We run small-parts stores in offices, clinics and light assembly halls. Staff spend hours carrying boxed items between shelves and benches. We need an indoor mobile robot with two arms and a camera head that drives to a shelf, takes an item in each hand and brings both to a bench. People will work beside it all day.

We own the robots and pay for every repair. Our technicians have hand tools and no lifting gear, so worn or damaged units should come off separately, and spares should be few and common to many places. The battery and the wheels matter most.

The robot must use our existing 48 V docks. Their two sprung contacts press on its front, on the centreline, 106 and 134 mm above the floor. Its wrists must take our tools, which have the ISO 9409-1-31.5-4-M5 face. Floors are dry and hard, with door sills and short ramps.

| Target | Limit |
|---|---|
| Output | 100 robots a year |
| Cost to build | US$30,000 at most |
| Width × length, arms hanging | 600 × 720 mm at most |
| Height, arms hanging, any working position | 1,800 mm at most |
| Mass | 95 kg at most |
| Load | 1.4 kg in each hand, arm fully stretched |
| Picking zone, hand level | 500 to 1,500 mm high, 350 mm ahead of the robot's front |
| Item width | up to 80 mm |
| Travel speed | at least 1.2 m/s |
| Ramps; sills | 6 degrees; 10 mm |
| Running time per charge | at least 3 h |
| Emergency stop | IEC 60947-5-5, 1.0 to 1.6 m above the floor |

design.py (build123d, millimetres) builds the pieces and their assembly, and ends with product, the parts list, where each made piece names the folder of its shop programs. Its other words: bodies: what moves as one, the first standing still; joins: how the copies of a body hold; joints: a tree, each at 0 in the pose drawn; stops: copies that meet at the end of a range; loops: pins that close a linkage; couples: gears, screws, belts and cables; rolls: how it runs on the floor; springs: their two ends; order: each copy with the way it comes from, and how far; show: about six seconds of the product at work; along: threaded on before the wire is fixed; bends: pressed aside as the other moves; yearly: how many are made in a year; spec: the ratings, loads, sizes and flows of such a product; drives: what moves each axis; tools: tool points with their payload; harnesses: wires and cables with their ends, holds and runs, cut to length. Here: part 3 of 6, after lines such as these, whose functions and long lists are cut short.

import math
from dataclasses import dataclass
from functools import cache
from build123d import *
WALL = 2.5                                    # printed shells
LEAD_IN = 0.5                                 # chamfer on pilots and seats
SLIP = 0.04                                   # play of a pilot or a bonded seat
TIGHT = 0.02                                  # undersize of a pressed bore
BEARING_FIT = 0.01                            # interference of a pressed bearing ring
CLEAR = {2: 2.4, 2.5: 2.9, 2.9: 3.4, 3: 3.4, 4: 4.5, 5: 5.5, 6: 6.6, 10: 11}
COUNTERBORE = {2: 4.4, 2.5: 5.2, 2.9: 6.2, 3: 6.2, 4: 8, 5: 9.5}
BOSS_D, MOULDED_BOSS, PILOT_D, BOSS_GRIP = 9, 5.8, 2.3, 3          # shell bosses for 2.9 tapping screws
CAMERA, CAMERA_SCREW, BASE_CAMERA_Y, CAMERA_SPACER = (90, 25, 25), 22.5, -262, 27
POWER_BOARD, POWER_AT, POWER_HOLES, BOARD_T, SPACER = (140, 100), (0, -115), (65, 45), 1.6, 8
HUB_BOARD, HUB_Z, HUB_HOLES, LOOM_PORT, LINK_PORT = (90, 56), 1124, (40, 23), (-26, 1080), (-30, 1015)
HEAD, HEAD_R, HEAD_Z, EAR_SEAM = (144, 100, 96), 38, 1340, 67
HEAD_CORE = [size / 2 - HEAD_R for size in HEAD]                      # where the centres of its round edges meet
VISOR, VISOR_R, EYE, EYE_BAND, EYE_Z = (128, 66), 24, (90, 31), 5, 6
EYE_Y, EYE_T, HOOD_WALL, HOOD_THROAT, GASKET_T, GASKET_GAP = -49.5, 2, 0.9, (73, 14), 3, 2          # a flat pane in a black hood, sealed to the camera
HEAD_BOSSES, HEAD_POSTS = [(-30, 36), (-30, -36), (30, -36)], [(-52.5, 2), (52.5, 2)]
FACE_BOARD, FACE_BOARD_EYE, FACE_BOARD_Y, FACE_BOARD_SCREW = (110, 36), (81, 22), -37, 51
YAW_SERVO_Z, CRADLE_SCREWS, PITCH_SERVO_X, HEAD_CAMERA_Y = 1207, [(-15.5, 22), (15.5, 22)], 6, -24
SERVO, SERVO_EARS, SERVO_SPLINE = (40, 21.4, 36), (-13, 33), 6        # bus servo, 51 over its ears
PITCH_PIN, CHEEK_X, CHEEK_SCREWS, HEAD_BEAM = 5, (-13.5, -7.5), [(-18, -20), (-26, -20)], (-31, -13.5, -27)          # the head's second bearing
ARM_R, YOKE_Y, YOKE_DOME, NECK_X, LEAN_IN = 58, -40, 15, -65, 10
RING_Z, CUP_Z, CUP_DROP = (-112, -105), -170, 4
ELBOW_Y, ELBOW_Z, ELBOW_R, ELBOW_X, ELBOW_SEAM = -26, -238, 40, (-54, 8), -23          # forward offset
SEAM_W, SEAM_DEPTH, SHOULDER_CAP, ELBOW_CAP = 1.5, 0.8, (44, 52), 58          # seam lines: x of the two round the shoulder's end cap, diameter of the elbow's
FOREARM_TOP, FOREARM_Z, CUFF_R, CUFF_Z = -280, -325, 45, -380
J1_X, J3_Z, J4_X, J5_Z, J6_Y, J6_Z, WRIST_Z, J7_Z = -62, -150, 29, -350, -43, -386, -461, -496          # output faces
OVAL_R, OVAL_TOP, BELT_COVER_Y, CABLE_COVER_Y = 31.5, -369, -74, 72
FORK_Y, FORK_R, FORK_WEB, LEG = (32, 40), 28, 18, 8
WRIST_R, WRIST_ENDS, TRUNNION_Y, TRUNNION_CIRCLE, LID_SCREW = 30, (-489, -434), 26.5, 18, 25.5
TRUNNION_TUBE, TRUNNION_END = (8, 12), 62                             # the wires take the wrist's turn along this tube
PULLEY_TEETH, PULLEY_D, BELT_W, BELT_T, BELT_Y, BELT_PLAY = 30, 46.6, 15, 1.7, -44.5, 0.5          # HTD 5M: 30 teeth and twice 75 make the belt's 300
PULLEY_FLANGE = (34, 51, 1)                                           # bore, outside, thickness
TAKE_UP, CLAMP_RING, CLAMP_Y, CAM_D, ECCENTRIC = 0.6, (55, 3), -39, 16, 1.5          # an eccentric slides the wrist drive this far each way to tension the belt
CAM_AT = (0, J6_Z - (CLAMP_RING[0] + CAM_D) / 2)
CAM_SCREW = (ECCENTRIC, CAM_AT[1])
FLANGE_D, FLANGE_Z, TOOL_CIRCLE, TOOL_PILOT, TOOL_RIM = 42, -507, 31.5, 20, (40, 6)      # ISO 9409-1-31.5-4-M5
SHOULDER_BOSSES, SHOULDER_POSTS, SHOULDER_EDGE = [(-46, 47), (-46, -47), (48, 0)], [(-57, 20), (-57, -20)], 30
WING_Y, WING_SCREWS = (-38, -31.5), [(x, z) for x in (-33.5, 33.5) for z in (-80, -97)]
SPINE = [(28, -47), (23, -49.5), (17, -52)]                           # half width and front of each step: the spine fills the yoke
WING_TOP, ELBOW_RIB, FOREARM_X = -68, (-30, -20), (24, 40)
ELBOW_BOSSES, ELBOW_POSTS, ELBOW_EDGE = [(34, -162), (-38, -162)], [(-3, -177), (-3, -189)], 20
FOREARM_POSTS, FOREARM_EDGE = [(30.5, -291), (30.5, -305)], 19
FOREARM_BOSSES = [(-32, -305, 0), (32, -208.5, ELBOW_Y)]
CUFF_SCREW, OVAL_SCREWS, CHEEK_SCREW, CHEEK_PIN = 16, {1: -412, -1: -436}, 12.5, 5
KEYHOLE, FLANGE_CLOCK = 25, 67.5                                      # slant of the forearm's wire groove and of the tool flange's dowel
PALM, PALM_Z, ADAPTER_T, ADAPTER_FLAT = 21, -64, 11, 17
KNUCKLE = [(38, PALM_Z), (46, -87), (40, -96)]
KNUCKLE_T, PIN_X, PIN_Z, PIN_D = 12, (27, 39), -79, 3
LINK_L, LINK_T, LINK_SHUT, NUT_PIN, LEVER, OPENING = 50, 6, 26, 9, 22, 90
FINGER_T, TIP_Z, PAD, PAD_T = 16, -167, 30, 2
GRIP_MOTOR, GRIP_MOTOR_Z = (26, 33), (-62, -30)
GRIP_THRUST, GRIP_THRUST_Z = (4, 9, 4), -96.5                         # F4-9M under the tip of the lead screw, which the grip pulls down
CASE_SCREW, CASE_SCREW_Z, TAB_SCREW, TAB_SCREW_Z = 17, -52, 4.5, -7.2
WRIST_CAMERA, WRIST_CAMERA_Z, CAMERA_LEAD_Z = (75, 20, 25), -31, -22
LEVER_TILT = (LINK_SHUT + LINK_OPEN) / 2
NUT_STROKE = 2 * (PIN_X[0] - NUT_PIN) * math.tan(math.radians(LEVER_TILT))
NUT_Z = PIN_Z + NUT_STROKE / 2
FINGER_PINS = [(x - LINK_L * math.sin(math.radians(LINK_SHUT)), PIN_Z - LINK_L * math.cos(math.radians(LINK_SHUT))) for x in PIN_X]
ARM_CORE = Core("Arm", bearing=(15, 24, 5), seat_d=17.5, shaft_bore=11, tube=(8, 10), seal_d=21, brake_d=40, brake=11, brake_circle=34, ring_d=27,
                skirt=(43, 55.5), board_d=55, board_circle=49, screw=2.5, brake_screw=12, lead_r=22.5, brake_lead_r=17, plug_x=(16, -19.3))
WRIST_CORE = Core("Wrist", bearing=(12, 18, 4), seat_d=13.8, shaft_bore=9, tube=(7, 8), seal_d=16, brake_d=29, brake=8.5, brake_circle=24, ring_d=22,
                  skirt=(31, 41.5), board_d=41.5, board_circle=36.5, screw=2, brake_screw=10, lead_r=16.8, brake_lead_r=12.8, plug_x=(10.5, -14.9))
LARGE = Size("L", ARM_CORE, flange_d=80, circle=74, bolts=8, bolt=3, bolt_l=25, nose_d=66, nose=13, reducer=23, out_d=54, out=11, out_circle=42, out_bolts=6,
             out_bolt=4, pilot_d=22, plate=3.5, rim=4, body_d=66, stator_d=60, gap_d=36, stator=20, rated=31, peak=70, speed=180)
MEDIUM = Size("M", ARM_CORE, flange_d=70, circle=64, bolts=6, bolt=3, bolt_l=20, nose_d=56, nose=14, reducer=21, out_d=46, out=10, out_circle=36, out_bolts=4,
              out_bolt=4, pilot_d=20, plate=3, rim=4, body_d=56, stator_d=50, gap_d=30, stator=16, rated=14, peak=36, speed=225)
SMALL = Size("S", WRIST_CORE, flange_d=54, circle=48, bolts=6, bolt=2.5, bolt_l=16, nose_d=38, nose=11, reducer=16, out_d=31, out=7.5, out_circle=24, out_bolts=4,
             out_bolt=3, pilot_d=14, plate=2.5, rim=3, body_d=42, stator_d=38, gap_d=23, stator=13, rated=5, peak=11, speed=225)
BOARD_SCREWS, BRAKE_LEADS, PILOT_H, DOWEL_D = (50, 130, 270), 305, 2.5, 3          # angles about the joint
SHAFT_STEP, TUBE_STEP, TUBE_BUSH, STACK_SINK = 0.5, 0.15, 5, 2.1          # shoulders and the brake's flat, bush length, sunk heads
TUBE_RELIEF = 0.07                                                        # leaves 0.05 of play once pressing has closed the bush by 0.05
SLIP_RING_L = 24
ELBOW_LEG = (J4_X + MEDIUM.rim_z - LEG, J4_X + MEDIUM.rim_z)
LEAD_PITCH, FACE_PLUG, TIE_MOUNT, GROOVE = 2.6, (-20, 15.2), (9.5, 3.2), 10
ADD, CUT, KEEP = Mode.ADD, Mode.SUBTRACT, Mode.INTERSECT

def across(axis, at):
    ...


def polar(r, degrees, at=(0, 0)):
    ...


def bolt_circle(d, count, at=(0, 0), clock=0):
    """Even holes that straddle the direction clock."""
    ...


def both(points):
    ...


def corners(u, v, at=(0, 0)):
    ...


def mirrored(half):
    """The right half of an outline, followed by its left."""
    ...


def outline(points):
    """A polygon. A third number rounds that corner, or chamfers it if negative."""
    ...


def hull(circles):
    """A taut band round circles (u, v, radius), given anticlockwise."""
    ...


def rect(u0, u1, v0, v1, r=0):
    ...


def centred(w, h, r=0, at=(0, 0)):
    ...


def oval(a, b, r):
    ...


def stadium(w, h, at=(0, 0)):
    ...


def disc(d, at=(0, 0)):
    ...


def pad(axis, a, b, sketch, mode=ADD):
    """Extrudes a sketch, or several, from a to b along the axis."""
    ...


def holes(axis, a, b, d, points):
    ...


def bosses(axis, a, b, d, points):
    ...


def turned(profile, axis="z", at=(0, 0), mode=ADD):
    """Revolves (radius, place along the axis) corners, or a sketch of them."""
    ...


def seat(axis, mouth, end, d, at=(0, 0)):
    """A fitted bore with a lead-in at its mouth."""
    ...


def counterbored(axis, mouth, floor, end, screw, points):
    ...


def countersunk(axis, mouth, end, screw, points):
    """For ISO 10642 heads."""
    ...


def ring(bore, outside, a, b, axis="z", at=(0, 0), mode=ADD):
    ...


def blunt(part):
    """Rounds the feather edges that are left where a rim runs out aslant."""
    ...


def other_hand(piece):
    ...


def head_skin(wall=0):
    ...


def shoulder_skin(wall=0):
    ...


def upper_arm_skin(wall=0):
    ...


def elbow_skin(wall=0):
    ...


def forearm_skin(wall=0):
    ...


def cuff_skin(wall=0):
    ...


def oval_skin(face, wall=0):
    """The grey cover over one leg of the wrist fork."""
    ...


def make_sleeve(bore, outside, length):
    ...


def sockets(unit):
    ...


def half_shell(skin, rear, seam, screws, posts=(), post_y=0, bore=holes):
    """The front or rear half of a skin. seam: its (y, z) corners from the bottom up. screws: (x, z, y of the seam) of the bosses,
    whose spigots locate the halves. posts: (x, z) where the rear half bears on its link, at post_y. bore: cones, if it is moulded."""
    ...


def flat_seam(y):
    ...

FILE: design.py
def head_half(rear):
    r = math.sqrt(HEAD_R ** 2 - (EAR_SEAM - HEAD_CORE[0]) ** 2)
    with BuildPart() as seams:
        line = (across("x", EAR_SEAM) * centred(2 * (HEAD_CORE[1] + r), 2 * (HEAD_CORE[2] + r), r)).outer_wire()
        sweep(Plane(line @ 0, z_dir=line % 0) * disc(SEAM_W), line)
        mirror(about=Plane.YZ)
    with BuildPart() as p:
        add(half_shell(head_skin, rear, flat_seam(0), [(x, z, 0) for x, z in HEAD_BOSSES], HEAD_POSTS, 4))
        pad("x", -13, 5.5, outline([(0, 0), *[polar(90, a) for a in (-112, -60, -10, 48)]]), CUT)          # the gooseneck's slot
        add(seams.part, mode=CUT)
    return p.part


def visor_zone(grow=0):
    """It widens from the centres of the head's round edges through the visor's outline, so that every rim stands square to the skin."""
    def section(depth):
        reach = [size / 2 - core for size, core in zip(VISOR, HEAD_CORE[::2])]
        shares = [depth / math.sqrt(HEAD_R ** 2 - way ** 2) for way in reach]
        w, h = (2 * (core + way * share + grow) for core, way, share in zip(HEAD_CORE[::2], reach, shares))
        return across("y", -HEAD_CORE[1] - depth) * centred(w, h, VISOR_R * sum(shares) / 2 + grow)
    with BuildPart() as p:
        loft([section(HEAD_R / 2), section(HEAD_R + 2)], ruled=True)
    return p.part


def make_head_front():
    with BuildPart() as ledge:
        add(head_skin(WALL - 0.5))
        add(head_skin(WALL + 1.5), mode=CUT)
        add(visor_zone(3), mode=KEEP)
    with BuildPart() as p:
        add(head_half(False))
        add(visor_zone(0.35), mode=CUT)
        add(ledge.part)
        add(visor_zone(-5), mode=CUT)
    return p.part


def make_head_rear():
    with BuildPart() as p:
        add(head_half(True))
        blunt(p.part)
    return p.part


def eye(inset=0):
    return stadium(EYE[0] - 2 * inset, EYE[1] - 2 * inset, (0, EYE_Z))


def face_plate(opening):
    with BuildPart() as p:
        add(head_skin())
        add(head_skin(WALL - 0.55), mode=CUT)
        add(visor_zone(), mode=KEEP)
        pad("y", -60, 0, opening, CUT)
    return p.part


def make_visor():
    return face_plate(eye(-0.05))


def make_light_ring():
    with BuildPart() as p:
        add(face_plate(eye(EYE_BAND)))
        pad("y", -60, 0, eye(), KEEP)
    return p.part


def make_eye_window():
    with BuildPart() as p:
        pad("y", EYE_Y, EYE_Y + EYE_T, eye(EYE_BAND + HOOD_WALL + 0.2))
    return p.part


HOOD_END = HEAD_CAMERA_Y - CAMERA[1] / 2 - GASKET_GAP


def make_lens_hood():
    """It lines the light ring and reaches back to the face board, so that no lamp lights the pane or the lenses."""
    with BuildPart() as p:
        pad("y", EYE_Y, HOOD_END, eye(EYE_BAND + 0.1))
        pad("y", EYE_Y, EYE_Y + EYE_T, eye(EYE_BAND + HOOD_WALL + 0.1), CUT)
        loft([across("y", EYE_Y + EYE_T) * eye(EYE_BAND + HOOD_WALL + 0.9), across("y", HOOD_END) * stadium(*HOOD_THROAT, (0, EYE_Z))], ruled=True, mode=CUT)
    return p.part


def make_lens_gasket():
    with BuildPart() as p:
        pad("y", HOOD_END, HOOD_END + GASKET_T, eye(EYE_BAND + 0.1))
        pad("y", HOOD_END, HOOD_END + GASKET_T, stadium(*HOOD_THROAT, (0, EYE_Z)), CUT)
    return p.part


def make_head_frame():
    shelf, (front, back, low) = EYE_Z - CAMERA[2] / 2, HEAD_BEAM
    with BuildPart() as p:
        pad("z", shelf - 4, shelf, rect(-50, 50, FACE_BOARD_Y, -14))
        for s in (1, -1):
            pad("x", s * 46.5, s * 56, rect(FACE_BOARD_Y, 4, shelf - 4, 11, 1))
        pad("x", PITCH_SERVO_X, PITCH_SERVO_X + 6, outline([(front, low), (20, low, 8), (20, 38, 10), (-9, 38, 2), (-9, 30.3), (11, 30.3), (11, -10.3), (-11, -10.3),
                                                           (-11, shelf), (front, shelf)]))
        pad("x", CHEEK_X[1], PITCH_SERVO_X + 12, rect(front, back, low, shelf - 4))
        pad("x", PITCH_SERVO_X, PITCH_SERVO_X + 12, rect(front, 12, low, -18))
        holes("x", CHEEK_X[1], CHEEK_X[1] + 9, PILOT_D, CHEEK_SCREWS)
        pad("z", shelf - 4, 11, rect(46, 48.6, -14, 4), CUT)          # lets the servo in
        holes("x", PITCH_SERVO_X, PITCH_SERVO_X + 6, PILOT_D, [(0, z) for z in SERVO_EARS])
        holes("z", shelf - 4, shelf, CLEAR[3], both([(CAMERA_SCREW, HEAD_CAMERA_Y)]))
        holes("y", FACE_BOARD_Y, FACE_BOARD_Y + 10, PILOT_D, both([(FACE_BOARD_SCREW, EYE_Z)]))
        holes("y", 4, -7, PILOT_D, HEAD_POSTS)
    return p.part


def make_head_cheek():
    knee = (-14, CHEEK_SCREWS[0][1])
    with BuildPart() as p:
        pad("x", *CHEEK_X, [disc(14), oval((0, 0), knee, 4.8), oval(knee, CHEEK_SCREWS[1], 5.5)])
        holes("x", *CHEEK_X, 8.1, [(0, 0)])
        holes("x", *CHEEK_X, CLEAR[2.9], CHEEK_SCREWS)
    return p.part


def make_face_board():
    with BuildPart() as p:
        pad("z", 0, BOARD_T, stadium(*FACE_BOARD))
        pad("z", 0, BOARD_T, stadium(*FACE_BOARD_EYE), CUT)
        holes("z", 0, BOARD_T, 3.2, both([(FACE_BOARD_SCREW, 0)]))
    return p.part


def plain_board(size, screws):
    with BuildPart() as p:
        pad("z", 0, BOARD_T, centred(*size, 3))
        holes("z", 0, BOARD_T, 3.2, corners(*screws))
    return p.part


def make_power_board():
    return plain_board(POWER_BOARD, POWER_HOLES)


def make_hub_board():
    return plain_board(HUB_BOARD, HUB_HOLES)


# =====================================================================================================================
# Joint cartridge
# =====================================================================================================================
def board_screws(c):
    return [polar(c.board_circle / 2, a) for a in BOARD_SCREWS]


def make_reducer_ring(j):
    """The fixed part of the strain wave unit: flexspline and outer ring of the crossed-roller bearing as one solid"""
    bore, nose, track = j.out_d / 2 + 0.05, (j.nose_d - SLIP) / 2, -j.out / 2 - 0.5
    with BuildPart() as p:
        turned([(bore, -1), (nose, -1, -LEAD_IN), (nose, -j.nose), (j.flange_d / 2, -j.nose), (j.flange_d / 2, -j.reducer), (bore, -j.reducer),
                (bore, track - 2), (bore + 2, track), (bore, track + 2)])
        holes("z", -j.nose, -j.reducer, CLEAR[j.bolt], bolt_circle(j.circle, j.bolts))
        holes("z", -j.nose, -j.reducer, 2, j.stack_screws)
    return p.part


def make_reducer_output(j):
    bore, r, pilot, track = (j.core.tube[1] - TIGHT) / 2, j.out_d / 2, (j.pilot_d - SLIP) / 2, -j.out / 2 - 0.5
    with BuildPart() as p:
        turned([(bore, PILOT_H, -0.3), (pilot, PILOT_H, -LEAD_IN), (pilot, 0), (r, 0), (r, track + 2), (r + 2, track), (r, track - 2), (r, -j.out), (bore, -j.out)])
        holes("z", 0, 0.6 - j.out, j.out_bolt, bolt_circle(j.out_circle, j.out_bolts))
        holes("z", 0, -4, DOWEL_D - TIGHT, [(j.out_circle / 2, 0)])
    return p.part


def make_wave_generator(j):
    with BuildPart() as p:
        ring(j.core.bearing[0] - 2 * SHAFT_STEP - TIGHT, j.out_d - 1, -j.out - 0.3, j.wave_z)
    return p.part


def make_bearing_plate(j):
    c, top, bearing = j.core, -j.reducer, (j.core.bearing[1] + SLIP) / 2
    front, rear, hub = j.out_d / 2 + 0.03, (j.stator_d - SLIP) / 2, c.bearing[1] / 2 + 1.8
    with BuildPart() as p:
        turned([(c.seal_d / 2, top + 1.5, -0.3), (front, top + 1.5, -0.3), (front, top), (j.flange_d / 2, top), (j.flange_d / 2, j.face_z), (rear, j.face_z),
                (rear, j.face_z - 1.5, -0.3), (hub, j.face_z - 1.5), (hub, j.hub_z), (bearing, j.hub_z, -0.3), (bearing, top - 1.8), (c.seal_d / 2, top - 1.8)])
        holes("z", top, j.face_z, CLEAR[j.bolt], bolt_circle(j.circle, j.bolts))
        holes("z", top, j.face_z, CLEAR[2], j.stack_screws)
    return p.part


def make_joint_housing(j):
    c, bore, bearing = j.core, j.stator_d / 2, (j.core.bearing[1] + SLIP) / 2
    waist = [(j.body_d / 2, j.wall_z - 1, -LEAD_IN), (c.skirt[1] / 2, j.wall_z - 1)] if j.body_d > c.skirt[1] + 1 else []
    with BuildPart() as p:
        turned([(bore, j.face_z, -LEAD_IN), (j.flange_d / 2, j.face_z), (j.flange_d / 2, j.rim_z), (j.body_d / 2, j.rim_z), *waist,
                ((c.skirt[1] if waist else j.body_d) / 2, j.board_z, -LEAD_IN), (c.skirt[0] / 2, j.board_z), (c.skirt[0] / 2, j.brake_z), (bearing - 1.2, j.brake_z),
                (bearing - 1.2, j.brake_z + 1), (bearing, j.brake_z + 1), (bearing, j.wall_z, -0.3), (bore - 0.6, j.wall_z), (bore - 0.6, j.stator_z + 3), (bore, j.stator_z + 3)])
        holes("z", j.face_z, j.rim_z, CLEAR[j.bolt], bolt_circle(j.circle, j.bolts))
        counterbored("z", j.rim_z, j.rim_z + STACK_SINK, j.face_z, 2, j.stack_screws)
        holes("z", j.brake_z, j.wall_z, c.screw, both([(c.brake_circle / 2, 0)]))
        holes("z", j.board_z, j.board_z + 6, c.screw, board_screws(c))
        pad("z", j.board_z, j.wall_z + 0.5, rect(-4.5, 4.5, c.lead_r - 3, 40, 3.2), CUT)          # way for the motor's leads
    return p.part


def make_stator(j):
    r, bore, top = (j.stator_d - SLIP) / 2, j.gap_d / 2, j.stator_z + j.stator
    with BuildPart() as p:
        turned([(bore, top), (r - 1, top), (r - 1, top - 3), (r, top - 3), (r, j.stator_z + 3, -0.3), (r - 1, j.stator_z + 3), (r - 1, j.stator_z), (bore, j.stator_z)])
    return p.part


def make_rotor(j):
    with BuildPart() as p:
        ring(j.core.seat_d + SLIP, j.gap_d - 0.8, j.hub_z - 1, j.stator_z + 2)
    return p.part


def brake_flat(j):
    """Its distance from the axis, and its two ends."""
    return j.core.bearing[0] / 2 - SHAFT_STEP + 0.05, j.rings_z - 0.5, j.brake_z - 0.3


def make_rotor_shaft(j):
    """Wave generator, bearings, magnets and encoder ring each stop on a shoulder, and a flat drives the brake's disc."""
    c, top, end, ring_z, collar = j.core, -j.out - 0.7, j.rings_z - 2.5, j.rings_z - 0.5, (j.stator_z + 2, j.stator_z)
    r, bore, neck, seat_r = (c.bearing[0] + BEARING_FIT) / 2, c.shaft_bore / 2, c.bearing[0] / 2 - SHAFT_STEP, c.seat_d / 2
    flat, *flat_ends = brake_flat(j)
    with BuildPart() as p:
        turned([(bore, top), (neck, top, -0.3), (neck, j.wave_z), (r, j.wave_z, -0.2), (r, j.hub_z), (seat_r, j.hub_z), (seat_r, collar[0]), (seat_r + 1, collar[0]),
                (seat_r + 1, collar[1]), (seat_r, collar[1]), (seat_r, j.wall_z), (r, j.wall_z), (r, ring_z, -0.2), (neck, ring_z), (neck, end, -0.3), (bore, end)])
        pad("z", *flat_ends, rect(flat, r + 1, -r, r), CUT)
    return p.part


def tube_ends(j):
    return j.board_z - BOARD_T, PILOT_H


def make_wire_tube(j):
    """Pressed flush into the output. Behind that seat it is ground thinner, and runs in a bush at the far end of the rotor shaft, next to the shoulder for its encoder ring."""
    (bore, outside), (rear, front), shoulder = (d / 2 for d in j.core.tube), tube_ends(j), j.rings_z - 3
    journal = outside - TUBE_RELIEF / 2
    with BuildPart() as p:
        turned([(bore, front), (outside, front), (outside, -j.out), (journal, -j.out), (journal, shoulder), (outside - TUBE_STEP, shoulder), (outside - TUBE_STEP, rear), (bore, rear)])
    return p.part


def make_tube_bush(c):
    return make_sleeve(c.tube[1] + 0.03, c.shaft_bore + 2 * TIGHT, TUBE_BUSH)


def make_slip_ring_case():
    """It sits in the wire tube of the tool's joint."""
    bore, rear = WRIST_CORE.tube[0] / 2, tube_ends(SMALL)[0]
    with BuildPart() as p:
        turned([(0, rear + SLIP_RING_L), (bore - SLIP, rear + SLIP_RING_L, -0.3), (bore - SLIP, rear + 6), (2.05, rear + 6), (2.05, rear + 7.95), (2.55, rear + 7.95),
                (2.55, rear + SLIP_RING_L - 1.95), (0, rear + SLIP_RING_L - 1.95)])
    return p.part


def make_slip_ring_core():
    rear = tube_ends(SMALL)[0]
    with BuildPart() as p:
        turned([(0, rear + 5), (2, rear + 5), (2, rear + 8), (2.5, rear + 8), (2.5, rear + SLIP_RING_L - 2), (0, rear + SLIP_RING_L - 2)])
    return p.part


def make_liner(tube, rear, front):
    """Lines a tube, and keeps the twisting wires off its two edges."""
    bore, outside = (d / 2 for d in tube)
    with BuildPart() as p:
        turned([(bore - 0.3, front + 0.3), (bore - SLIP, front + 0.3), (bore - SLIP, rear), (outside, rear), (outside, rear - 0.5), (bore - 0.3, rear - 0.5, 0.45)])
    return p.part


def make_wire_bush(j):
    return make_liner(j.core.tube, *tube_ends(j))


def make_shaft_seal(c):
    return make_sleeve(c.bearing[0], c.seal_d + 0.2, 3)          # DIN 3760 allowance on the rubber case


def make_brake(c):
    with BuildPart() as p:
        ring(c.bearing[0] + 4, c.brake_d, 0, -c.brake)
        ring(0, c.brake_circle - 4, -1.3, -3.2, mode=CUT)
        counterbored("z", -c.brake, 4 - c.brake_screw, 0, c.screw, both([(c.brake_circle / 2, 0)]))
    return p.part


def make_brake_disc(c):
    with BuildPart() as p:
        ring(c.bearing[0] + BEARING_FIT + SLIP, c.bearing[0] + 3, -0.5, -7)
        pad("z", -0.5, -7, rect(c.bearing[0] / 2 - SHAFT_STEP + 0.07, c.bearing[0] / 2 + 0.3, -3, 3))          # it floats on the shaft's flat
        ring(c.bearing[0] + 1, c.brake_circle - 5, -1.5, -3)
    return p.part


def make_motor_encoder_ring(c):
    bore = (c.bearing[0] - TIGHT) / 2 - SHAFT_STEP
    with BuildPart() as p:
        turned([(bore, -0.5), (c.ring_d / 2, -0.5), (c.ring_d / 2, -4.8), (c.ring_d / 2 - 2.5, -4.8), (c.ring_d / 2 - 2.5, -2.5), (bore, -2.5)])
    return p.part


def make_output_encoder_ring(c):
    with BuildPart() as p:
        ring(c.tube[1] - 2 * TUBE_STEP - TIGHT, c.ring_d - 7, -3, -4.8)
    return p.part


def make_driver_board(c):
    with BuildPart() as p:
        ring(c.tube[1] + 1.5, c.board_d, 0, BOARD_T)
        holes("z", 0, BOARD_T, c.screw + 0.2, [(x, -y) for x, y in board_screws(c)])
    return p.part


def make_joint_housing_l():
    return make_joint_housing(LARGE)


def make_joint_housing_m():
    return make_joint_housing(MEDIUM)


def make_joint_housing_s():
    return make_joint_housing(SMALL)


def make_bearing_plate_l():
    return make_bearing_plate(LARGE)


def make_bearing_plate_m():
    return make_bearing_plate(MEDIUM)


def make_bearing_plate_s():
    return make_bearing_plate(SMALL)


def make_rotor_shaft_l():
    return make_rotor_shaft(LARGE)


def make_rotor_shaft_m():
    return make_rotor_shaft(MEDIUM)


def make_rotor_shaft_s():
    return make_rotor_shaft(SMALL)


def make_wire_tube_l():
    return make_wire_tube(LARGE)


def make_wire_tube_m():
    return make_wire_tube(MEDIUM)


def make_wire_tube_s():
    return make_wire_tube(SMALL)


def make_arm_driver_board():
    return make_driver_board(ARM_CORE)


def make_wrist_driver_board():
    return make_driver_board(WRIST_CORE)


# =====================================================================================================================
# Arm links and their shells
# =====================================================================================================================
def output_face(axis, face, far, j, at=(0, 0), clock=0, grip=None):
    """Pilot, bolt circle and dowel hole that take a joint's output. With a grip the bolts are sunk to leave that much."""
    way, bolts = math.copysign(1, far - face), bolt_circle(j.out_circle, j.out_bolts, at, clock)
    seat(axis, face, far, j.pilot_d, at)
    holes(axis, face, far, CLEAR[j.out_bolt], bolts)
    if grip:
        holes(axis, far, face + way * grip, COUNTERBORE[j.out_bolt], bolts)
    holes(axis, face, far, DOWEL_D + 0.02, [polar(j.out_circle / 2, clock, at)])


def cartridge_seat(axis, face, far, j, d, at=(0, 0), clock=0):
    """The bore and tapped circle that hold a joint's flange."""
    seat(axis, face, far, d, at)
    holes(axis, face, far, j.bolt, bolt_circle(j.circle, j.bolts, at, clock))


def make_shoulder_link():
    j, ring_y = LARGE, (YOKE_Y + 4, YOKE_Y + LARGE.nose)
    with BuildPart() as p:
        pad("x", J1_X, J1_X + 10, outline([(ring_y[0], -34), (ring_y[1], -34), (SHOULDER_EDGE, -27, 3), (SHOULDER_EDGE, 27, 3), (ring_y[1], 34), (ring_y[0], 34)]))
        pad("y", *ring_y, hull([(0, 0, 41), (J1_X + 10, 34, 0), (J1_X, 34, 0), (J1_X, -34, 0), (J1_X + 10, -34, 0)]))
        output_face("x", J1_X, J1_X + 10, j, grip=8)
        cartridge_seat("y", ring_y[1], ring_y[0], j, j.nose_d)
        holes("y", SHOULDER_EDGE, SHOULDER_EDGE - 8, 3, SHOULDER_POSTS)
    return p.part


def make_upper_arm_link():
    j, ring_z, half, spine = MEDIUM, (J3_Z + MEDIUM.nose - LEG, J3_Z + MEDIUM.nose), SPINE[0][0], SPINE[-1][1]
    with BuildPart() as p:
        for x, y in SPINE:
            pad("y", y, YOKE_Y, outline(mirrored([(x, ring_z[0]), (x, half, half - 0.5) if x == half else (x, -4, 3)])))
        pad("y", YOKE_Y, -36, rect(-half, half, ring_z[0], WING_TOP))
        pad("y", *WING_Y, outline(mirrored([(38, -102, 4), (38, -74, 4), (half, WING_TOP)])))
        pad("y", WING_Y[0], -36, outline(mirrored([(half, -128), (half, -120, 20), (38, -102, 4), (38, -90)])))
        pad("z", *ring_z, hull([(0, 0, 36), (-half, -36, 0), (half, -36, 0)]))
        output_face("y", YOKE_Y, spine, LARGE, clock=90, grip=4)
        cartridge_seat("z", ring_z[1], ring_z[0], j, j.nose_d, clock=90)
        pad("y", spine, spine + 6, rect(-GROOVE / 2, GROOVE / 2, -66, 0), CUT)          # wire groove
        pad("y", spine, WING_Y[1], oval((0, -64), (0, -78), 6), CUT)
        pad("y", -37.5, WING_Y[1], oval((0, -62), (0, -78), 10.5), CUT)
        holes("y", *WING_Y, CLEAR[2.9], WING_SCREWS)
    return p.part


@cache
def make_elbow_link():
    j, axis, under, (depth, back), foot = MEDIUM, (ELBOW_Y, ELBOW_Z), J3_Z - LEG, ELBOW_RIB, ELBOW_Z + MEDIUM.body_d / 2 + 1
    with BuildPart() as p:
        pad("z", under, J3_Z, outline([(depth, -30), (22, -30, 8), (22, ELBOW_EDGE, 8), (depth, ELBOW_EDGE, 8)]))
        pad("x", depth, ELBOW_LEG[0], outline([(-30, J3_Z), (-30, foot), (back, foot, 2), (back, under, 3.2), (back + 6, under), (back + 6, J3_Z)]))          # rib against sideways loads
        pad("x", *ELBOW_LEG, outline([(-30, under), (-30, -201.7, 8.5), (-37, -203.8), (ELBOW_Y + 35, ELBOW_Z - 6), (ELBOW_EDGE, -194, 10), (ELBOW_EDGE, under)]))
        pad("x", *ELBOW_LEG, disc(72, axis))
        output_face("z", J3_Z, under, j)
        cartridge_seat("x", ELBOW_LEG[1], ELBOW_LEG[0], j, j.body_d + SLIP, axis, 90)
        holes("z", under, under - 20, j.pilot_d - 1, [(0, 0)])          # wire window
        holes("y", ELBOW_EDGE, ELBOW_EDGE - 8, 3, ELBOW_POSTS)
    return p.part


def make_elbow_link_left():
    return other_hand(make_elbow_link())


@cache
def make_forearm_link():
    j, axis, ring_z, edge = SMALL, (ELBOW_Y, ELBOW_Z), (J5_Z + 5, J5_Z + SMALL.nose), FOREARM_EDGE
    with BuildPart() as p:
        pad("x", J4_X, J4_X + LEG, [hull([(*axis, 24), (-edge, -284, 0), (edge, -284, 0)]), rect(-edge, edge, ring_z[0], -284)])
        fillet(p.edges().filter_by(Axis.X).sort_by_distance((J4_X, -edge, -284))[0], 9)
        extrude(p.faces().sort_by(Axis.X)[0], J4_X - FOREARM_X[0])
        pad("x", FOREARM_X[0], J4_X, [rect(-60, 60, ELBOW_Z - 14, 0), disc(MEDIUM.nose_d + 3, axis), rect(-60, 60, J5_Z, -311)], CUT)          # clears both reducers
        pad("x", J4_X + LEG, FOREARM_X[1], outline([(-11, ring_z[0]), (11, ring_z[0]), (11, -284, 10), (2, ELBOW_Z - 22, 3), (-30, ELBOW_Z - 22, 3), (-11, -284, 10)]))
        pad("z", *ring_z, hull([(0, 0, 27.5), (J4_X, -edge, 0), (J4_X, edge, 0)]))
        output_face("x", J4_X, FOREARM_X[1], MEDIUM, axis, 90 + KEYHOLE, grip=4)
        cartridge_seat("z", ring_z[1], ring_z[0], j, j.nose_d)
        pad("x", FOREARM_X[1], J4_X + 3, oval(axis, polar(48, KEYHOLE - 90, axis), GROOVE / 2), CUT)          # wire groove
        pad("x", *FOREARM_X, oval(polar(46, KEYHOLE - 90, axis), polar(57, KEYHOLE - 90, axis), 5), CUT)
        holes("y", edge, edge - 8, 3, FOREARM_POSTS)
    return p.part


def make_forearm_link_left():
    return other_hand(make_forearm_link())


WEB_MID, DRIVE_BOLTS = J5_Z - LEG / 2, bolt_circle(SMALL.circle, SMALL.bolts, (0, J6_Z), 90)


def fork_leg(way, top):
    """One leg of the wrist fork, with the seat of a 6805 bearing and the holes for its cover."""
    inner, outer = (way * y for y in FORK_Y)
    pad("y", inner, outer, hull([(0, WRIST_Z, FORK_R), (0, J6_Z, FORK_R), (FORK_WEB, top, 0), (-FORK_WEB, top, 0), (0, J6_Z, FORK_R)]))
    holes("y", inner, outer, 33, [(0, WRIST_Z)])
    seat("y", outer, outer - way * 7, 37 - BEARING_FIT, (0, WRIST_Z))
    for s, z in OVAL_SCREWS.items():
        holes("x", s * FORK_R, s * (FORK_R - 8), 3, [((inner + outer) / 2, z)])


def make_wrist_fork():
    with BuildPart() as p:
        fork_leg(-1, J5_Z)
        pad("z", J5_Z - LEG, J5_Z, rect(-FORK_WEB, FORK_WEB, -FORK_Y[0], FORK_Y[0]))
        output_face("z", J5_Z, J5_Z - LEG, SMALL, grip=4)
        pad("y", -FORK_Y[0], -FORK_Y[1], oval((0, J6_Z - TAKE_UP), (0, J6_Z + TAKE_UP), SMALL.nose_d / 2 + 0.03), CUT)
        pad("y", CLAMP_Y, -FORK_Y[1], rect(-FORK_R, FORK_R, J6_Z - CLAMP_RING[0] / 2 - 2 * TAKE_UP, J5_Z), CUT)          # the clamp ring slides on this face
        holes("y", -FORK_Y[0], -FORK_Y[1], CLEAR[SMALL.bolt] + 2 * TAKE_UP + 0.1, DRIVE_BOLTS)
        holes("y", -FORK_Y[0], -FORK_Y[1], 4, [CAM_SCREW])
        holes("y", FORK_Y[0], FORK_Y[0] - 10.5, 4, both([(CHEEK_SCREW, WEB_MID)]))
        holes("y", FORK_Y[0], FORK_Y[0] - 4, DOWEL_D - TIGHT, both([(CHEEK_PIN, WEB_MID)]))
        for s in (1, -1):
            holes("x", s * FORK_WEB, s * (FORK_WEB - 8), 3, both([(CUFF_SCREW, WEB_MID)]))
    return p.part


def make_fork_cheek():
    with BuildPart() as p:
        fork_leg(1, J5_Z + 1)
        holes("y", *FORK_Y, CLEAR[4], both([(CHEEK_SCREW, WEB_MID)]))
        holes("y", *FORK_Y, DOWEL_D + 0.02, both([(CHEEK_PIN, WEB_MID)]))
        pad("y", *FORK_Y, oval((0, J6_Z), (0, J6_Z - 22), 11), CUT)          # wire window
    return p.part


TRUNNION_SCREWS = bolt_circle(TRUNNION_CIRCLE, 4, (0, WRIST_Z))
TRUNNION_PIN = (TRUNNION_CIRCLE / 2, WRIST_Z)


def make_wrist_body():
    j, (low, top) = SMALL, WRIST_ENDS
    shoulder, bore, mouth = J7_Z - j.rim_z, (j.body_d + SLIP) / 2, j.flange_d / 2 + 0.5
    with BuildPart() as p:
        turned([(mouth, low), (WRIST_R, low, 1.5), (WRIST_R, top), (bore, top), (bore, shoulder, -LEAD_IN), (mouth, shoulder)])
        holes("z", shoulder, shoulder + 7, j.bolt, bolt_circle(j.circle, j.bolts, clock=90))
        holes("z", top, top - 6, 2.5, both([(LID_SCREW, 0)]))
        for s in (1, -1):
            holes("y", s * 40, s * TRUNNION_Y, 25 + SLIP, [(0, WRIST_Z)])
            holes("y", s * 40, s * 15, 3, TRUNNION_SCREWS)
        holes("y", -40, -15, DOWEL_D - TIGHT, [TRUNNION_PIN])
        pad("y", 15, 40, oval((0, WRIST_Z), (0, top + 9), 3.5), CUT)          # wire way
    return p.part


def make_wrist_lid():
    top = WRIST_ENDS[1]
    with BuildPart() as p:
        turned([(0, top + 6), (WRIST_R, top + 6, 5), (WRIST_R, top), (22, top), (22, top + 4, 2), (0, top + 4)])
        pad("z", top, top + 2.5, rect(-5, 5, 15, 27, 2), CUT)
        counterbored("z", top + 6, top + 1.6, top, 2.5, both([(LID_SCREW, 0)]))
    return p.part


def pulley_teeth(a, b, at):
    """HTD 5M grooves, each one round-bottomed slot"""
    pad("y", a, b, [oval(polar(PULLEY_D / 2 - 0.5, angle, at), polar(PULLEY_D / 2 + 2, angle, at), 1.6) for angle in (k * 360 / PULLEY_TEETH for k in range(PULLEY_TEETH))], CUT)


def belt_lane(margin=0):
    return BELT_Y + margin, BELT_Y - BELT_W - margin


def make_drive_pulley():
    at, spigot, (inner, outer) = (0, J6_Z), PULLEY_FLANGE[0] / 2 - 0.05, belt_lane(BELT_PLAY)
    with BuildPart() as p:
        turned([(0, J6_Y), (spigot, J6_Y), (spigot, inner), (PULLEY_D / 2, inner), (PULLEY_D / 2, outer), (spigot, outer), (spigot, outer - PULLEY_FLANGE[2]),
                (0, outer - PULLEY_FLANGE[2])], "y", at)
        pulley_teeth(inner, outer, at)
        output_face("y", J6_Y, outer - PULLEY_FLANGE[2], SMALL, at, 90, grip=10)
    return p.part


def make_pulley_flange():
    return make_sleeve(*PULLEY_FLANGE)


def trunnion_hub(way):
    journal = (25 + BEARING_FIT) / 2
    return [(journal, way * TRUNNION_Y, -0.3), (journal, way * FORK_Y[1]), (14, way * FORK_Y[1])]


def make_wrist_pulley():
    at, (inner, outer) = (0, WRIST_Z), belt_lane(2 * BELT_PLAY)
    with BuildPart() as p:
        turned([(0, -TRUNNION_Y), *trunnion_hub(-1), (14, inner), (PULLEY_D / 2, inner), (PULLEY_D / 2, outer), (0, outer)], "y", at)
        pulley_teeth(inner, outer, at)
        counterbored("y", outer, -46.5, -TRUNNION_Y, 3, TRUNNION_SCREWS)
        holes("y", -TRUNNION_Y, -TRUNNION_Y - 5, DOWEL_D + 0.02, [TRUNNION_PIN])
    return p.part


def make_trunnion():
    (bore, outside), face = (d / 2 for d in TRUNNION_TUBE), FORK_Y[1] + 1.5
    with BuildPart() as p:
        turned([(bore, TRUNNION_Y), *trunnion_hub(1), (14, face), (outside, face), (outside, TRUNNION_END, -LEAD_IN), (bore, TRUNNION_END)], "y", (0, WRIST_Z))
        holes("y", TRUNNION_Y, face, CLEAR[3], TRUNNION_SCREWS)
    return p.part


def make_clamp_ring():
    """The wrist drive's bolts draw it against the fork's leg."""
    d, t = CLAMP_RING
    with BuildPart() as p:
        ring(SMALL.nose_d + 0.2, d, CLAMP_Y, CLAMP_Y - t, "y", (0, J6_Z))
        holes("y", CLAMP_Y, CLAMP_Y - t, SMALL.bolt, DRIVE_BOLTS)
    return p.part


def make_belt_eccentric():
    """Turned by its lever, it pushes the clamp ring away from the wrist, and then backs it."""
    face = -FORK_Y[1]
    with BuildPart() as p:
        pad("y", face, face - CLAMP_RING[1], hull([(*CAM_AT, CAM_D / 2), (CAM_D - 3, CAM_AT[1], 2)]))
        holes("y", face, face - CLAMP_RING[1], 4.2, [CAM_SCREW])
    return p.part


def make_wrist_belt():
    with BuildPart() as p:
        for r, mode in ((PULLEY_D / 2 + BELT_T, ADD), (PULLEY_D / 2 + 0.02, CUT)):
            pad("y", *belt_lane(), oval((0, WRIST_Z), (0, J6_Z), r), mode)
    return p.part


def make_tool_flange():          # ISO 9409-1-31.5-4-M5
    skirt, lip, (rim, depth) = SMALL.nose_d / 2 + 0.6, WRIST_ENDS[0] - 1, TOOL_RIM
    with BuildPart() as p:
        turned([(0, J7_Z), (skirt, J7_Z), (skirt, lip), (FLANGE_D / 2, lip), (FLANGE_D / 2, FLANGE_Z + depth), (rim / 2, FLANGE_Z + depth), (rim / 2, FLANGE_Z, -LEAD_IN), (TOOL_PILOT / 2, FLANGE_Z, -LEAD_IN),
                (TOOL_PILOT / 2, FLANGE_Z + 4), (0, FLANGE_Z + 4)])
        output_face("z", J7_Z, FLANGE_Z, SMALL, clock=FLANGE_CLOCK, grip=4)
        holes("z", FLANGE_Z, J7_Z, 5, bolt_circle(TOOL_CIRCLE, 4))
        holes("z", FLANGE_Z, J7_Z, 5.02, [(TOOL_CIRCLE / 2, 0)])
    return p.part

def shoulder_half(rear):
    with BuildPart() as p:
        add(half_shell(shoulder_skin, rear, flat_seam(0), [(x, z, 0) for x, z in SHOULDER_BOSSES], SHOULDER_POSTS, SHOULDER_EDGE))
        holes("x", NECK_X - 1, J1_X - 0.2, LARGE.nose_d + 2, [(0, 0)])
        holes("y", YOKE_Y, YOKE_Y + 5, LARGE.nose_d + 2, [(0, 0)])
        for seam in (math.degrees(math.asin(x / ARM_R)) for x in SHOULDER_CAP):
            turned(oval(polar(ARM_R - SEAM_DEPTH + SEAM_W / 2, seam), polar(ARM_R + 1, seam), SEAM_W / 2), "x", mode=CUT)
    return p.part


def make_shoulder_front():
    return shoulder_half(False)


def make_shoulder_rear():
    return shoulder_half(True)


def upper_arm_half(rear):
    with BuildPart() as room:
        add(upper_arm_skin(WALL))
        holes("y", WING_Y[rear], 90 if rear else -90, BOSS_D, WING_SCREWS)
    with BuildPart() as p:
        add(upper_arm_skin())
        add(room.part, mode=CUT)
        pad("y", YOKE_Y + (0.6 if rear else -0.01), 90 if rear else -90, centred(300, 300), KEEP)
        if rear:
            counterbored("y", 90, WING_Y[1] + BOSS_GRIP, WING_Y[1], 2.9, WING_SCREWS)
            pad("z", CUP_DROP - ARM_R - 0.5, 0, centred(300, 300), CUT)          # slides on under the shoulder
        else:
            bosses("y", YOKE_Y - 1, WING_Y[0], BOSS_D - 2, WING_SCREWS)
            holes("y", WING_Y[0], WING_Y[0] - 7, PILOT_D, WING_SCREWS)
        blunt(p.part)
    return p.part


def make_yoke_cover():
    return upper_arm_half(False)


def make_upper_arm_shell():
    return upper_arm_half(True)


def trim_arc(rear):
    """The ring parts where the upper arm's shells do, so that each comes off with its own arc. Unlit"""
    inner = ARM_R - WALL - 0.1
    with BuildPart() as p:
        turned([(inner, RING_Z[0]), (ARM_R - 0.3, RING_Z[0], -0.4), (ARM_R - 0.3, RING_Z[1]), (inner, RING_Z[1])])
        pad("y", YOKE_Y + (0.6 if rear else 0), 90 if rear else -90, centred(300, 300), KEEP)
    return p.part


def make_front_trim():
    return trim_arc(False)


def make_rear_trim():
    return trim_arc(True)


def elbow_half(rear):
    seam = [(ELBOW_Y, -400), (ELBOW_Y, -200), (0, CUP_Z - 3), (0, 0)]
    with BuildPart() as groove:
        pad("x", ELBOW_SEAM - SEAM_W / 2, ELBOW_SEAM + SEAM_W / 2, rect(-80, 80, -300, CUP_Z - 2))
        add(elbow_skin(SEAM_DEPTH), mode=CUT)
    with BuildPart() as p:
        add(half_shell(elbow_skin, rear, seam, [(x, z, 0) for x, z in ELBOW_BOSSES], ELBOW_POSTS, ELBOW_EDGE))
        holes("x", ELBOW_X[1] - 4, ELBOW_X[1] + 1, MEDIUM.flange_d + 1.5, [(ELBOW_Y, ELBOW_Z)])
        add(groove.part, mode=CUT)
        ring(ELBOW_CAP, ELBOW_CAP + 2 * SEAM_W, ELBOW_X[0], ELBOW_X[0] + SEAM_DEPTH, "x", (ELBOW_Y, ELBOW_Z), CUT)
    return p.part


@cache
def make_elbow_front():
    return elbow_half(False)


@cache
def make_elbow_rear():
    return elbow_half(True)


def make_elbow_front_left():
    return other_hand(make_elbow_front())


def make_elbow_rear_left():
    return other_hand(make_elbow_rear())


def forearm_half(rear):
    seam = [(0, -400), (0, FOREARM_TOP - 8), (ELBOW_Y, FOREARM_TOP - 5), (ELBOW_Y, 0)]
    with BuildPart() as p:
        add(half_shell(forearm_skin, rear, seam, FOREARM_BOSSES, FOREARM_POSTS, FOREARM_EDGE))
        holes("x", ELBOW_X[1], J4_X - 9.5, MEDIUM.flange_d + 3, [(ELBOW_Y, ELBOW_Z)])
        holes("x", ELBOW_X[1], J4_X - 0.4, MEDIUM.nose_d + 2, [(ELBOW_Y, ELBOW_Z)])
    return p.part


@cache
def make_forearm_front():
    return forearm_half(False)


@cache
def make_forearm_rear():
    return forearm_half(True)


def make_forearm_front_left():
    return other_hand(make_forearm_front())


def make_forearm_rear_left():
    return other_hand(make_forearm_rear())


def make_cuff_shell():
    posts = both([(CUFF_SCREW, WEB_MID)])
    with BuildPart() as room:
        add(cuff_skin(WALL))
        holes("x", FORK_WEB, 60, BOSS_D, posts)
    with BuildPart() as p:
        add(cuff_skin())
        add(room.part, mode=CUT)
        pad("x", 0.15, 60, centred(200, 2000), KEEP)
        for s in (1, -1):
            pad("y", s * (FORK_Y[0] - 0.5), s * 60, oval((0, WRIST_Z), (0, OVAL_TOP), OVAL_R - 2), CUT)
        counterbored("x", 60, FORK_WEB + 4, FORK_WEB, 3, posts)
    return p.part


def oval_cover(face):
    y = math.copysign(sum(FORK_Y) / 2, face)
    with BuildPart() as p:
        add(oval_skin(face))
        add(oval_skin(face, WALL), mode=CUT)
        turned([(0, CUFF_Z - 0.4), (CUFF_R + 0.4, CUFF_Z - 0.4, 8), (CUFF_R + 0.4, FOREARM_Z), (0, FOREARM_Z)], mode=CUT)
        for s, z in OVAL_SCREWS.items():
            pad("x", s * FORK_R, s * (OVAL_R - 1), centred(7.6, 12, at=(y, z)))
            countersunk("x", s * OVAL_R, s * FORK_R, 3, [(y, z)])
    return p.part


def make_belt_cover():
    return oval_cover(BELT_COVER_Y)


def make_cable_cover():
    return oval_cover(CABLE_COVER_Y)


# =====================================================================================================================
# Gripper
# =====================================================================================================================
def make_gripper_adapter():          # mates with ISO 9409-1-31.5-4-M5
    pilot = (TOOL_PILOT - SLIP) / 2
    with BuildPart() as p:
        turned([(5, 3, -LEAD_IN), (pilot, 3, -LEAD_IN), (pilot, 0), (FLANGE_D / 2, 0, -LEAD_IN), (FLANGE_D / 2, -ADAPTER_T), (5, -ADAPTER_T, -LEAD_IN)])
        for s in (1, -1):
            pad("y", s * ADAPTER_FLAT, s * 30, rect(-30, 30, -ADAPTER_T, -3), CUT)
            holes("y", s * ADAPTER_FLAT, s * (ADAPTER_FLAT - 7), 3, both([(TAB_SCREW, TAB_SCREW_Z)]))
        holes("z", 0, -ADAPTER_T, CLEAR[5], bolt_circle(TOOL_CIRCLE, 4))
        holes("z", 0, -ADAPTER_T, 5 - TIGHT, [(TOOL_CIRCLE / 2, 0)])
    return p.part


CAMERA_HOLES = both([(CASE_SCREW, WRIST_CAMERA_Z - 4)])


def gripper_case(palm_end):
    """One half; it lies behind y = 0."""
    (wide, deep), seat_r = (size / 2 + 0.03 for size in GRIP_MOTOR), GRIP_THRUST[1] / 2 + 0.05
    with BuildPart() as p:
        pad("y", 0, KNUCKLE_T, outline(mirrored([(x, z, 3) for x, z in KNUCKLE[::-1]])))
        pad("y", 0, KNUCKLE_T, outline(mirrored([(7, GRIP_THRUST_Z - 2.5, 3), (14, KNUCKLE[-1][1]), (14, PIN_Z)])))          # floor of the thrust bearing
        pad("y", 0, PALM, outline(mirrored([(PALM, palm_end, 5), (PALM, -ADAPTER_T - 0.2)])))
        pad("y", ADAPTER_FLAT, PALM, outline(mirrored([(PALM, -ADAPTER_T - 1), (PALM, -ADAPTER_T), (12, -3.2, 3)])))
        pad("y", 0, ADAPTER_FLAT, rect(-17, 17, GRIP_MOTOR_Z[1] + 2, 0, 3.2), CUT)          # room for the wires
        pad("y", 0, 8, rect(-8, 8, GRIP_MOTOR_Z[0] - 1.5, 0, 3.2), CUT)
        pad("y", 0, deep, rect(-wide, wide, GRIP_MOTOR_Z[0] - 0.3, GRIP_MOTOR_Z[1] + 0.03, 3.2), CUT)
        pad("y", 0, seat_r, rect(-seat_r - 1.7, seat_r + 1.7, GRIP_THRUST_Z, PIN_Z, 1.7), CUT)
        pad("y", 0, 6.05, [rect(-12.55, 12.55, NUT_Z - NUT_STROKE - 4, NUT_Z + 4.6, 2.2), rect(-4, 4, NUT_Z, GRIP_MOTOR_Z[0])], CUT)          # the nut's guide
        for s in (1, -1):
            pad("y", 0, LINK_T / 2 + 0.1, outline([(s * x, z, r) for x, z, r in ((8, NUT_Z + 4.6, 0), (24, NUT_Z + 4.6, 3), (34, -73, 3), (60, -73, 0), (60, -110, 0), (14.5, -110, 0),
                                                                                (14.5, NUT_Z - NUT_STROKE - 4, 0), (8, NUT_Z - NUT_STROKE - 4, 0))]), CUT)
        holes("y", 0, KNUCKLE_T, PIN_D - TIGHT, both([(x, PIN_Z) for x in PIN_X]))
        countersunk("y", PALM, ADAPTER_FLAT, 3, both([(TAB_SCREW, TAB_SCREW_Z)]))
    return p.part


def make_gripper_front():
    with BuildPart() as p:
        add(gripper_case(KNUCKLE[-1][1] + 2))
        holes("y", 0, 8, 3, both([(CASE_SCREW, CASE_SCREW_Z)]))
        holes("y", 0, KNUCKLE_T, PIN_D + 0.02, both([(x, PIN_Z) for x in PIN_X]))
    return p.part


def make_gripper_rear():
    with BuildPart() as p:
        add(gripper_case(PALM_Z - 5))          # the palm ends short, so that the camera sees the pads
        counterbored("y", PALM, 10, 0, 3, both([(CASE_SCREW, CASE_SCREW_Z)]))
        counterbored("y", 0, PALM - 10, PALM, 3, CAMERA_HOLES)
        holes("y", 0, PALM, 7, [(0, CAMERA_LEAD_Z)])
    return p.part


def make_gripper_motor():
    with BuildPart() as p:
        pad("y", -GRIP_MOTOR[1] / 2, GRIP_MOTOR[1] / 2, rect(-GRIP_MOTOR[0] / 2, GRIP_MOTOR[0] / 2, *GRIP_MOTOR_Z, 3.5))
        turned([(0, GRIP_MOTOR_Z[0]), (3.03, GRIP_MOTOR_Z[0]), (3.03, -54.05), (6.3, -54.05), (6.3, -39.95), (0, -39.95)], mode=CUT)
        sockets("Gripper motor")
    return p.part


def make_gripper_spindle():
    tip, shoulder = GRIP_THRUST[0] / 2, GRIP_THRUST_Z + GRIP_THRUST[2]
    with BuildPart() as p:
        turned([(0, GRIP_THRUST_Z + 0.5), (tip, GRIP_THRUST_Z + 0.5, -0.3), (tip, shoulder), (3, shoulder), (3, -54), (6, -54), (6, -40), (0, -40)])
    return p.part


def make_thrust_washer(turning):
    """Half of a thrust ball bearing, a j6 thumb press on its shaft. Its balls are left out"""
    bore, outside, height = GRIP_THRUST
    with BuildPart() as p:
        ring(*((bore, outside - 0.2, height / 2 + 0.03, height) if turning else (bore + 0.2, outside, 0, height / 2)))
    return p.part


def make_wrist_camera():
    w, depth, h = WRIST_CAMERA
    with BuildPart() as p:
        pad("y", PALM, PALM + depth, outline(mirrored([(w / 2, WRIST_CAMERA_Z - h / 2, 3), (w / 2, WRIST_CAMERA_Z + h / 2, 12)])))
        holes("z", WRIST_CAMERA_Z - h / 2, WRIST_CAMERA_Z - h / 2 + 0.6, 10, both([(27, PALM + depth / 2)]))          # lenses
        holes("y", PALM, PALM + 8, 3, CAMERA_HOLES)
        sockets("Wrist camera")
    return p.part


def make_drive_nut():
    with BuildPart() as p:
        pad("y", -6, 6, centred(25, 8, 2.5))
        pad("z", -4, 4, [rect(s * 4.3, s * 20, -LINK_T / 2 - 0.2, LINK_T / 2 + 0.2) for s in (1, -1)], CUT)
        holes("z", -4, 4, 6, [(0, 0)])
        holes("y", -6, 6, PIN_D - TIGHT, both([(NUT_PIN, 0)]))
    return p.part


def finger_link():
    """Its pivot is the origin, and it hangs straight down."""
    pad("y", -LINK_T / 2, LINK_T / 2, oval((0, -LINK_L), (0, 0), 3.2))


def make_outer_link():
    with BuildPart() as p:
        finger_link()
        holes("y", -LINK_T, LINK_T, PIN_D + 0.04, [(0, 0), (0, -LINK_L)])
    return p.part


def make_crank_link():
    lever = 180 + LINK_SHUT - LEVER_TILT
    with BuildPart() as p:
        finger_link()
        pad("y", -LINK_T / 2, LINK_T / 2, Rot(0, 0, lever) * outline([(-3.6, -3.6, 3.6), (LEVER, -4.2, 2), (LEVER, 4.2, 2), (-3.6, 3.6, 3.4)]))
        pad("y", -LINK_T, LINK_T, oval(polar(PIN_X[0] - NUT_PIN - 0.5, lever), polar(30, lever), PIN_D / 2 + 0.03), CUT)
        holes("y", -LINK_T, LINK_T, PIN_D + 0.04, [(0, 0), (0, -LINK_L)])
    return p.part


def make_finger():
    (inner, z), (outer, _) = FINGER_PINS
    with BuildPart() as p:
        pad("y", -FINGER_T / 2, FINGER_T / 2, outline([(PAD_T, TIP_Z), (8, TIP_Z, 3), (12.5, TIP_Z + 9, 6), (12.5, z - 14, 3), (8, z - 9, 2.2), (outer + 3.5, z - 6, 2),
                                                      (outer + 3.5, z + 3.5, 3.4), (PAD_T, z + 3.5, 2)]))
        pad("x", -5, 30, rect(-LINK_T / 2 - 0.1, LINK_T / 2 + 0.1, z - 4, z + 9), CUT)
        holes("y", -FINGER_T, FINGER_T, PIN_D - TIGHT, FINGER_PINS)
    return p.part


def make_finger_pad():
    with BuildPart() as p:
        pad("z", 0, PAD_T, centred(PAD, FINGER_T, 2))
    return p.part


# =====================================================================================================================
# Parts list
# =====================================================================================================================
PIECES, PLACES, BODIES = {}, {}, {"chassis": []}
JOINS, JOINTS, COUPLES, LOOPS, STOPS, SPRINGS, BENDS, DRIVES, TOOLS, WHEELS, HARNESSES = ([] for _ in range(11))
ALU, SHEET_ALU, PROFILE_ALU, STEEL = "aluminium 6061-T6", "aluminium 5052-H32", "aluminium 6063-T6", "mild steel S235"
WHITE, GRAPHITE, GREY, SILVER, BLACK = "#f0efed paint", "#33373b paint", "#64676a paint", "#8e9194 paint", "#121315 paint"
DYED_GRAPHITE, DYED_BLACK = "#33373b anodised", "#121315 anodised"


def made(material, finish, *names):
    for name in names:
        PIECES[name] = {"folder": name.lower().replace(" ", "_"), "material": material, "finish": finish}


def bought(name, what, grams=None, finish="steel", material="steel", threads=()):
    PIECES[name] = {"bought": what} if grams is None else {"bought": what, "grams": grams, "finish": finish, "material": material, "threads": list(threads)}


def threads(axis, a, b, d, points, male=False, pitch=None):
    pitch = pitch or {2: 0.4, 2.5: 0.45, 3: 0.5, 4: 0.7, 5: 0.8, 6: 1, 10: 1.5}[d]
    spot = lambda at, p: [round(v, 3) for v in across(axis, at).from_local_coords(p)]
    return [{"male": male, "d": d, "pitch": pitch, "from": spot(a, p), "to": spot(b, p)} for p in points]


def bearing_pieces(name, what, grams=None):
    for part, share in (("inner", 0.3), ("outer", 0.7)):
        bought(f"{name} {part} ring", what, grams and round(grams * share, 1))


made(STEEL, BLACK, "Floor plate")
made(STEEL, "zinc steel", "Bearing retainer", "Axle cap")
made(SHEET_ALU, "aluminium", "Deck plate", "Limit flag")
made(SHEET_ALU, GRAPHITE, "Front skirt", "Rear skirt")
made(SHEET_ALU, DYED_GRAPHITE, "Slot strip", "Mast hatch")
made("stainless steel 304", "stainless steel", "Shim", "Pulley flange", "Clamp ring", "Belt eccentric")
made(PROFILE_ALU, DYED_GRAPHITE, "Drive upright", "Cable upright")
made(PROFILE_ALU, WHITE, "Side cover")
made(ALU, "aluminium", "Pillar", "Pivot block", "Top beam", "Foot bearing block", "Stop block", "Shoe", "Nut bracket", "Carriage plate", "Side plate",
     "Bulkhead", "Neck plate", "Neck spindle", "Shoulder link", "Upper arm link", "Elbow link", "Elbow link left", "Forearm link", "Forearm link left", "Wrist fork",
     "Fork cheek", "Drive pulley", "Wrist pulley", "Trunnion", "Tool flange")
made(ALU, DYED_BLACK, "Post", "Caster post", "Spring post", "Buffer post", "Swing arm", "Swing arm left", "Gooseneck", "Gripper adapter", "Gripper front", "Gripper rear", "Crank link", "Outer link", "Finger")
made(ALU, DYED_GRAPHITE, "Shoulder mount", "Wrist body")
made("PA12", "#1ea7dc paint", "Front trim")
made("brass C360", "nickel", "Charging strip")
made("phosphor bronze", "bronze", "Drive nut")
made("rubber NBR", "black rubber", "Finger pad")
made("foam", "black rubber", "Lens gasket")
made("spring steel", "blackened steel", "Wheel spring")
made("ABS", WHITE, "Top cover", "Rear top cover", "Chest front", "Chest rear")
made("ABS", GRAPHITE, "Front apron", "Rear apron")
made("acrylic", "#0b0d10 plastic", "Camera window", "Eye window")          # all dark windows are tinted, and pass infrared
made("PA12", WHITE, "Camera bezel", "Front flare", "Front flare left", "Rear flare", "Rear flare left", "Arch", "Carriage cover", "Yoke cover",
     "Upper arm shell", *[f"{limb} {half}{hand}" for limb in ("Elbow", "Forearm") for half in ("front", "rear") for hand in ("", " left")])
made("PA12", GRAPHITE, "Arch liner", "Neck cover", "Shoulder front", "Shoulder rear", "Cuff shell", "Wrist lid")
made("PA12", "#f2c200 paint", "Stop housing")
PIECES["Release housing"] = {**PIECES["Stop housing"], "finish": GRAPHITE}
made("PA12", GREY, "Belt cover", "Cable cover")
made("PA12", SILVER, "Head front", "Head rear")
made("PA12", BLACK, "Nose", "Fender", "Fender left", "Rear trim", "Lens hood")
made("PA12", "grey plastic", "Servo cradle", "Head frame", "Head cheek", "Loom guide")
made("resin", "#0b0d10 plastic", "Visor", "Lidar window")
made("resin", "#12a5e0 plastic", "Light ring")
made("FR4", "green", "Power board", "Hub board", "Face board", "Arm driver board", "Wrist driver board")

for j, gear, grams in ((LARGE, 17, (300, 170, 60, 175, 60)), (MEDIUM, 14, (195, 110, 40, 95, 30)), (SMALL, 11, (70, 35, 15, 42, 12))):
    made(ALU, "aluminium", f"Joint housing {j.tag}", f"Bearing plate {j.tag}")
    made("alloy steel 42CrMo4", "steel", f"Rotor shaft {j.tag}")
    made("stainless steel 304", "stainless steel", f"Wire tube {j.tag}")
    reducer = f"strain wave reducer size {gear}, ratio 100, hollow, with sealed crossed-roller output bearing"
    motor = f"frameless brushless motor {j.stator_d} x {j.stator}, 48 V"
    bought(f"Reducer flexspline {j.tag}", reducer, grams[0], "blackened steel", threads=threads("z", -j.reducer, -j.nose, 2, j.stack_screws))
    bought(f"Reducer output {j.tag}", reducer, grams[1], threads=threads("z", 0, 0.6 - j.out, j.out_bolt, bolt_circle(j.out_circle, j.out_bolts)))
    bought(f"Wave generator {j.tag}", reducer, grams[2])
    bought(f"Stator {j.tag}", motor, grams[3], "copper")
    bought(f"Rotor {j.tag}", motor, grams[4])
    bought(f"Wire bush {j.tag}", f"flanged insulating bush for a bore of {j.core.tube[0]} mm, cut to length", 0.5, "white plastic", "PA6")
for c, torque, grams in ((ARM_CORE, 0.6, (62, 8, 5, 2)), (WRIST_CORE, 0.1, (24, 4, 3, 1))):
    brake = f"spring-applied brake {c.brake_d} mm, {torque} N m, 48 V 3 W"
    bought(f"{c.tag} brake", brake, grams[0], "blackened steel")
    bought(f"{c.tag} brake disc", brake, grams[1])
    bought(f"{c.tag} motor encoder ring", f"magnetic encoder ring {c.ring_d} mm", grams[2], "blackened steel")
    bought(f"{c.tag} output encoder ring", f"absolute magnetic encoder ring {c.ring_d - 7} mm", grams[3], "blackened steel")
    bought(f"{c.tag} tube bush", f"PTFE-lined plain bearing {c.tube[1]} x {c.shaft_bore} x {TUBE_BUSH}", 0.6, "bronze", "bronze")
    bought(f"{c.tag} shaft seal", f"lip seal {c.bearing[0]} x {c.seal_d} x 3 NBR", 1, "black rubber", "rubber NBR")
bearing_pieces("Arm rotor bearing", "BEARING 6802")
bearing_pieces("Wrist rotor bearing", "ball bearing 6701-2RS 12 x 18 x 4", 3)
bearing_pieces("Wrist bearing", "BEARING 6805")
bearing_pieces("Neck bearing", "BEARING 6804")
bearing_pieces("Foot bearing", "BEARING 6000")
bearing_pieces("Thrust bearing", "angular contact ball bearing 7001 12 x 28 x 8", 22)

HUB_MOTOR = "hub motor 5.5 inch, 48 V 200 W, 6 N m, with encoder and 6 N m spring-applied brake"
CASTER, BALL_SCREW = "swivel castor 125 mm, rubber tyre, M10 stem, 100 kg", "ball screw 1610 with flange nut, machined ends"
CHAIN = "energy chain 10 x 20, R37, with clamping end brackets"
LIFT_MOTOR = "integrated servo motor 60 frame, 48 V 400 W, 1.27 N m, with absolute encoder, two-channel safe torque off, dynamic braking, and 1.5 N m brake with release input"
BUS_SERVO, GRIP_DRIVE = "serial bus servo 12 V, 2 N m, with encoder", "flat servo gearmotor 26 x 33 x 32, 48 V 12 W, 0.2 N m, with encoder, CAN driver and M6 lead screw shaft"
bought("Hub motor stator", HUB_MOTOR, 1800)
bought("Hub motor rotor", HUB_MOTOR, 950, "aluminium", "aluminium")
bought("Tyre", HUB_MOTOR, 250, "black rubber", "rubber")
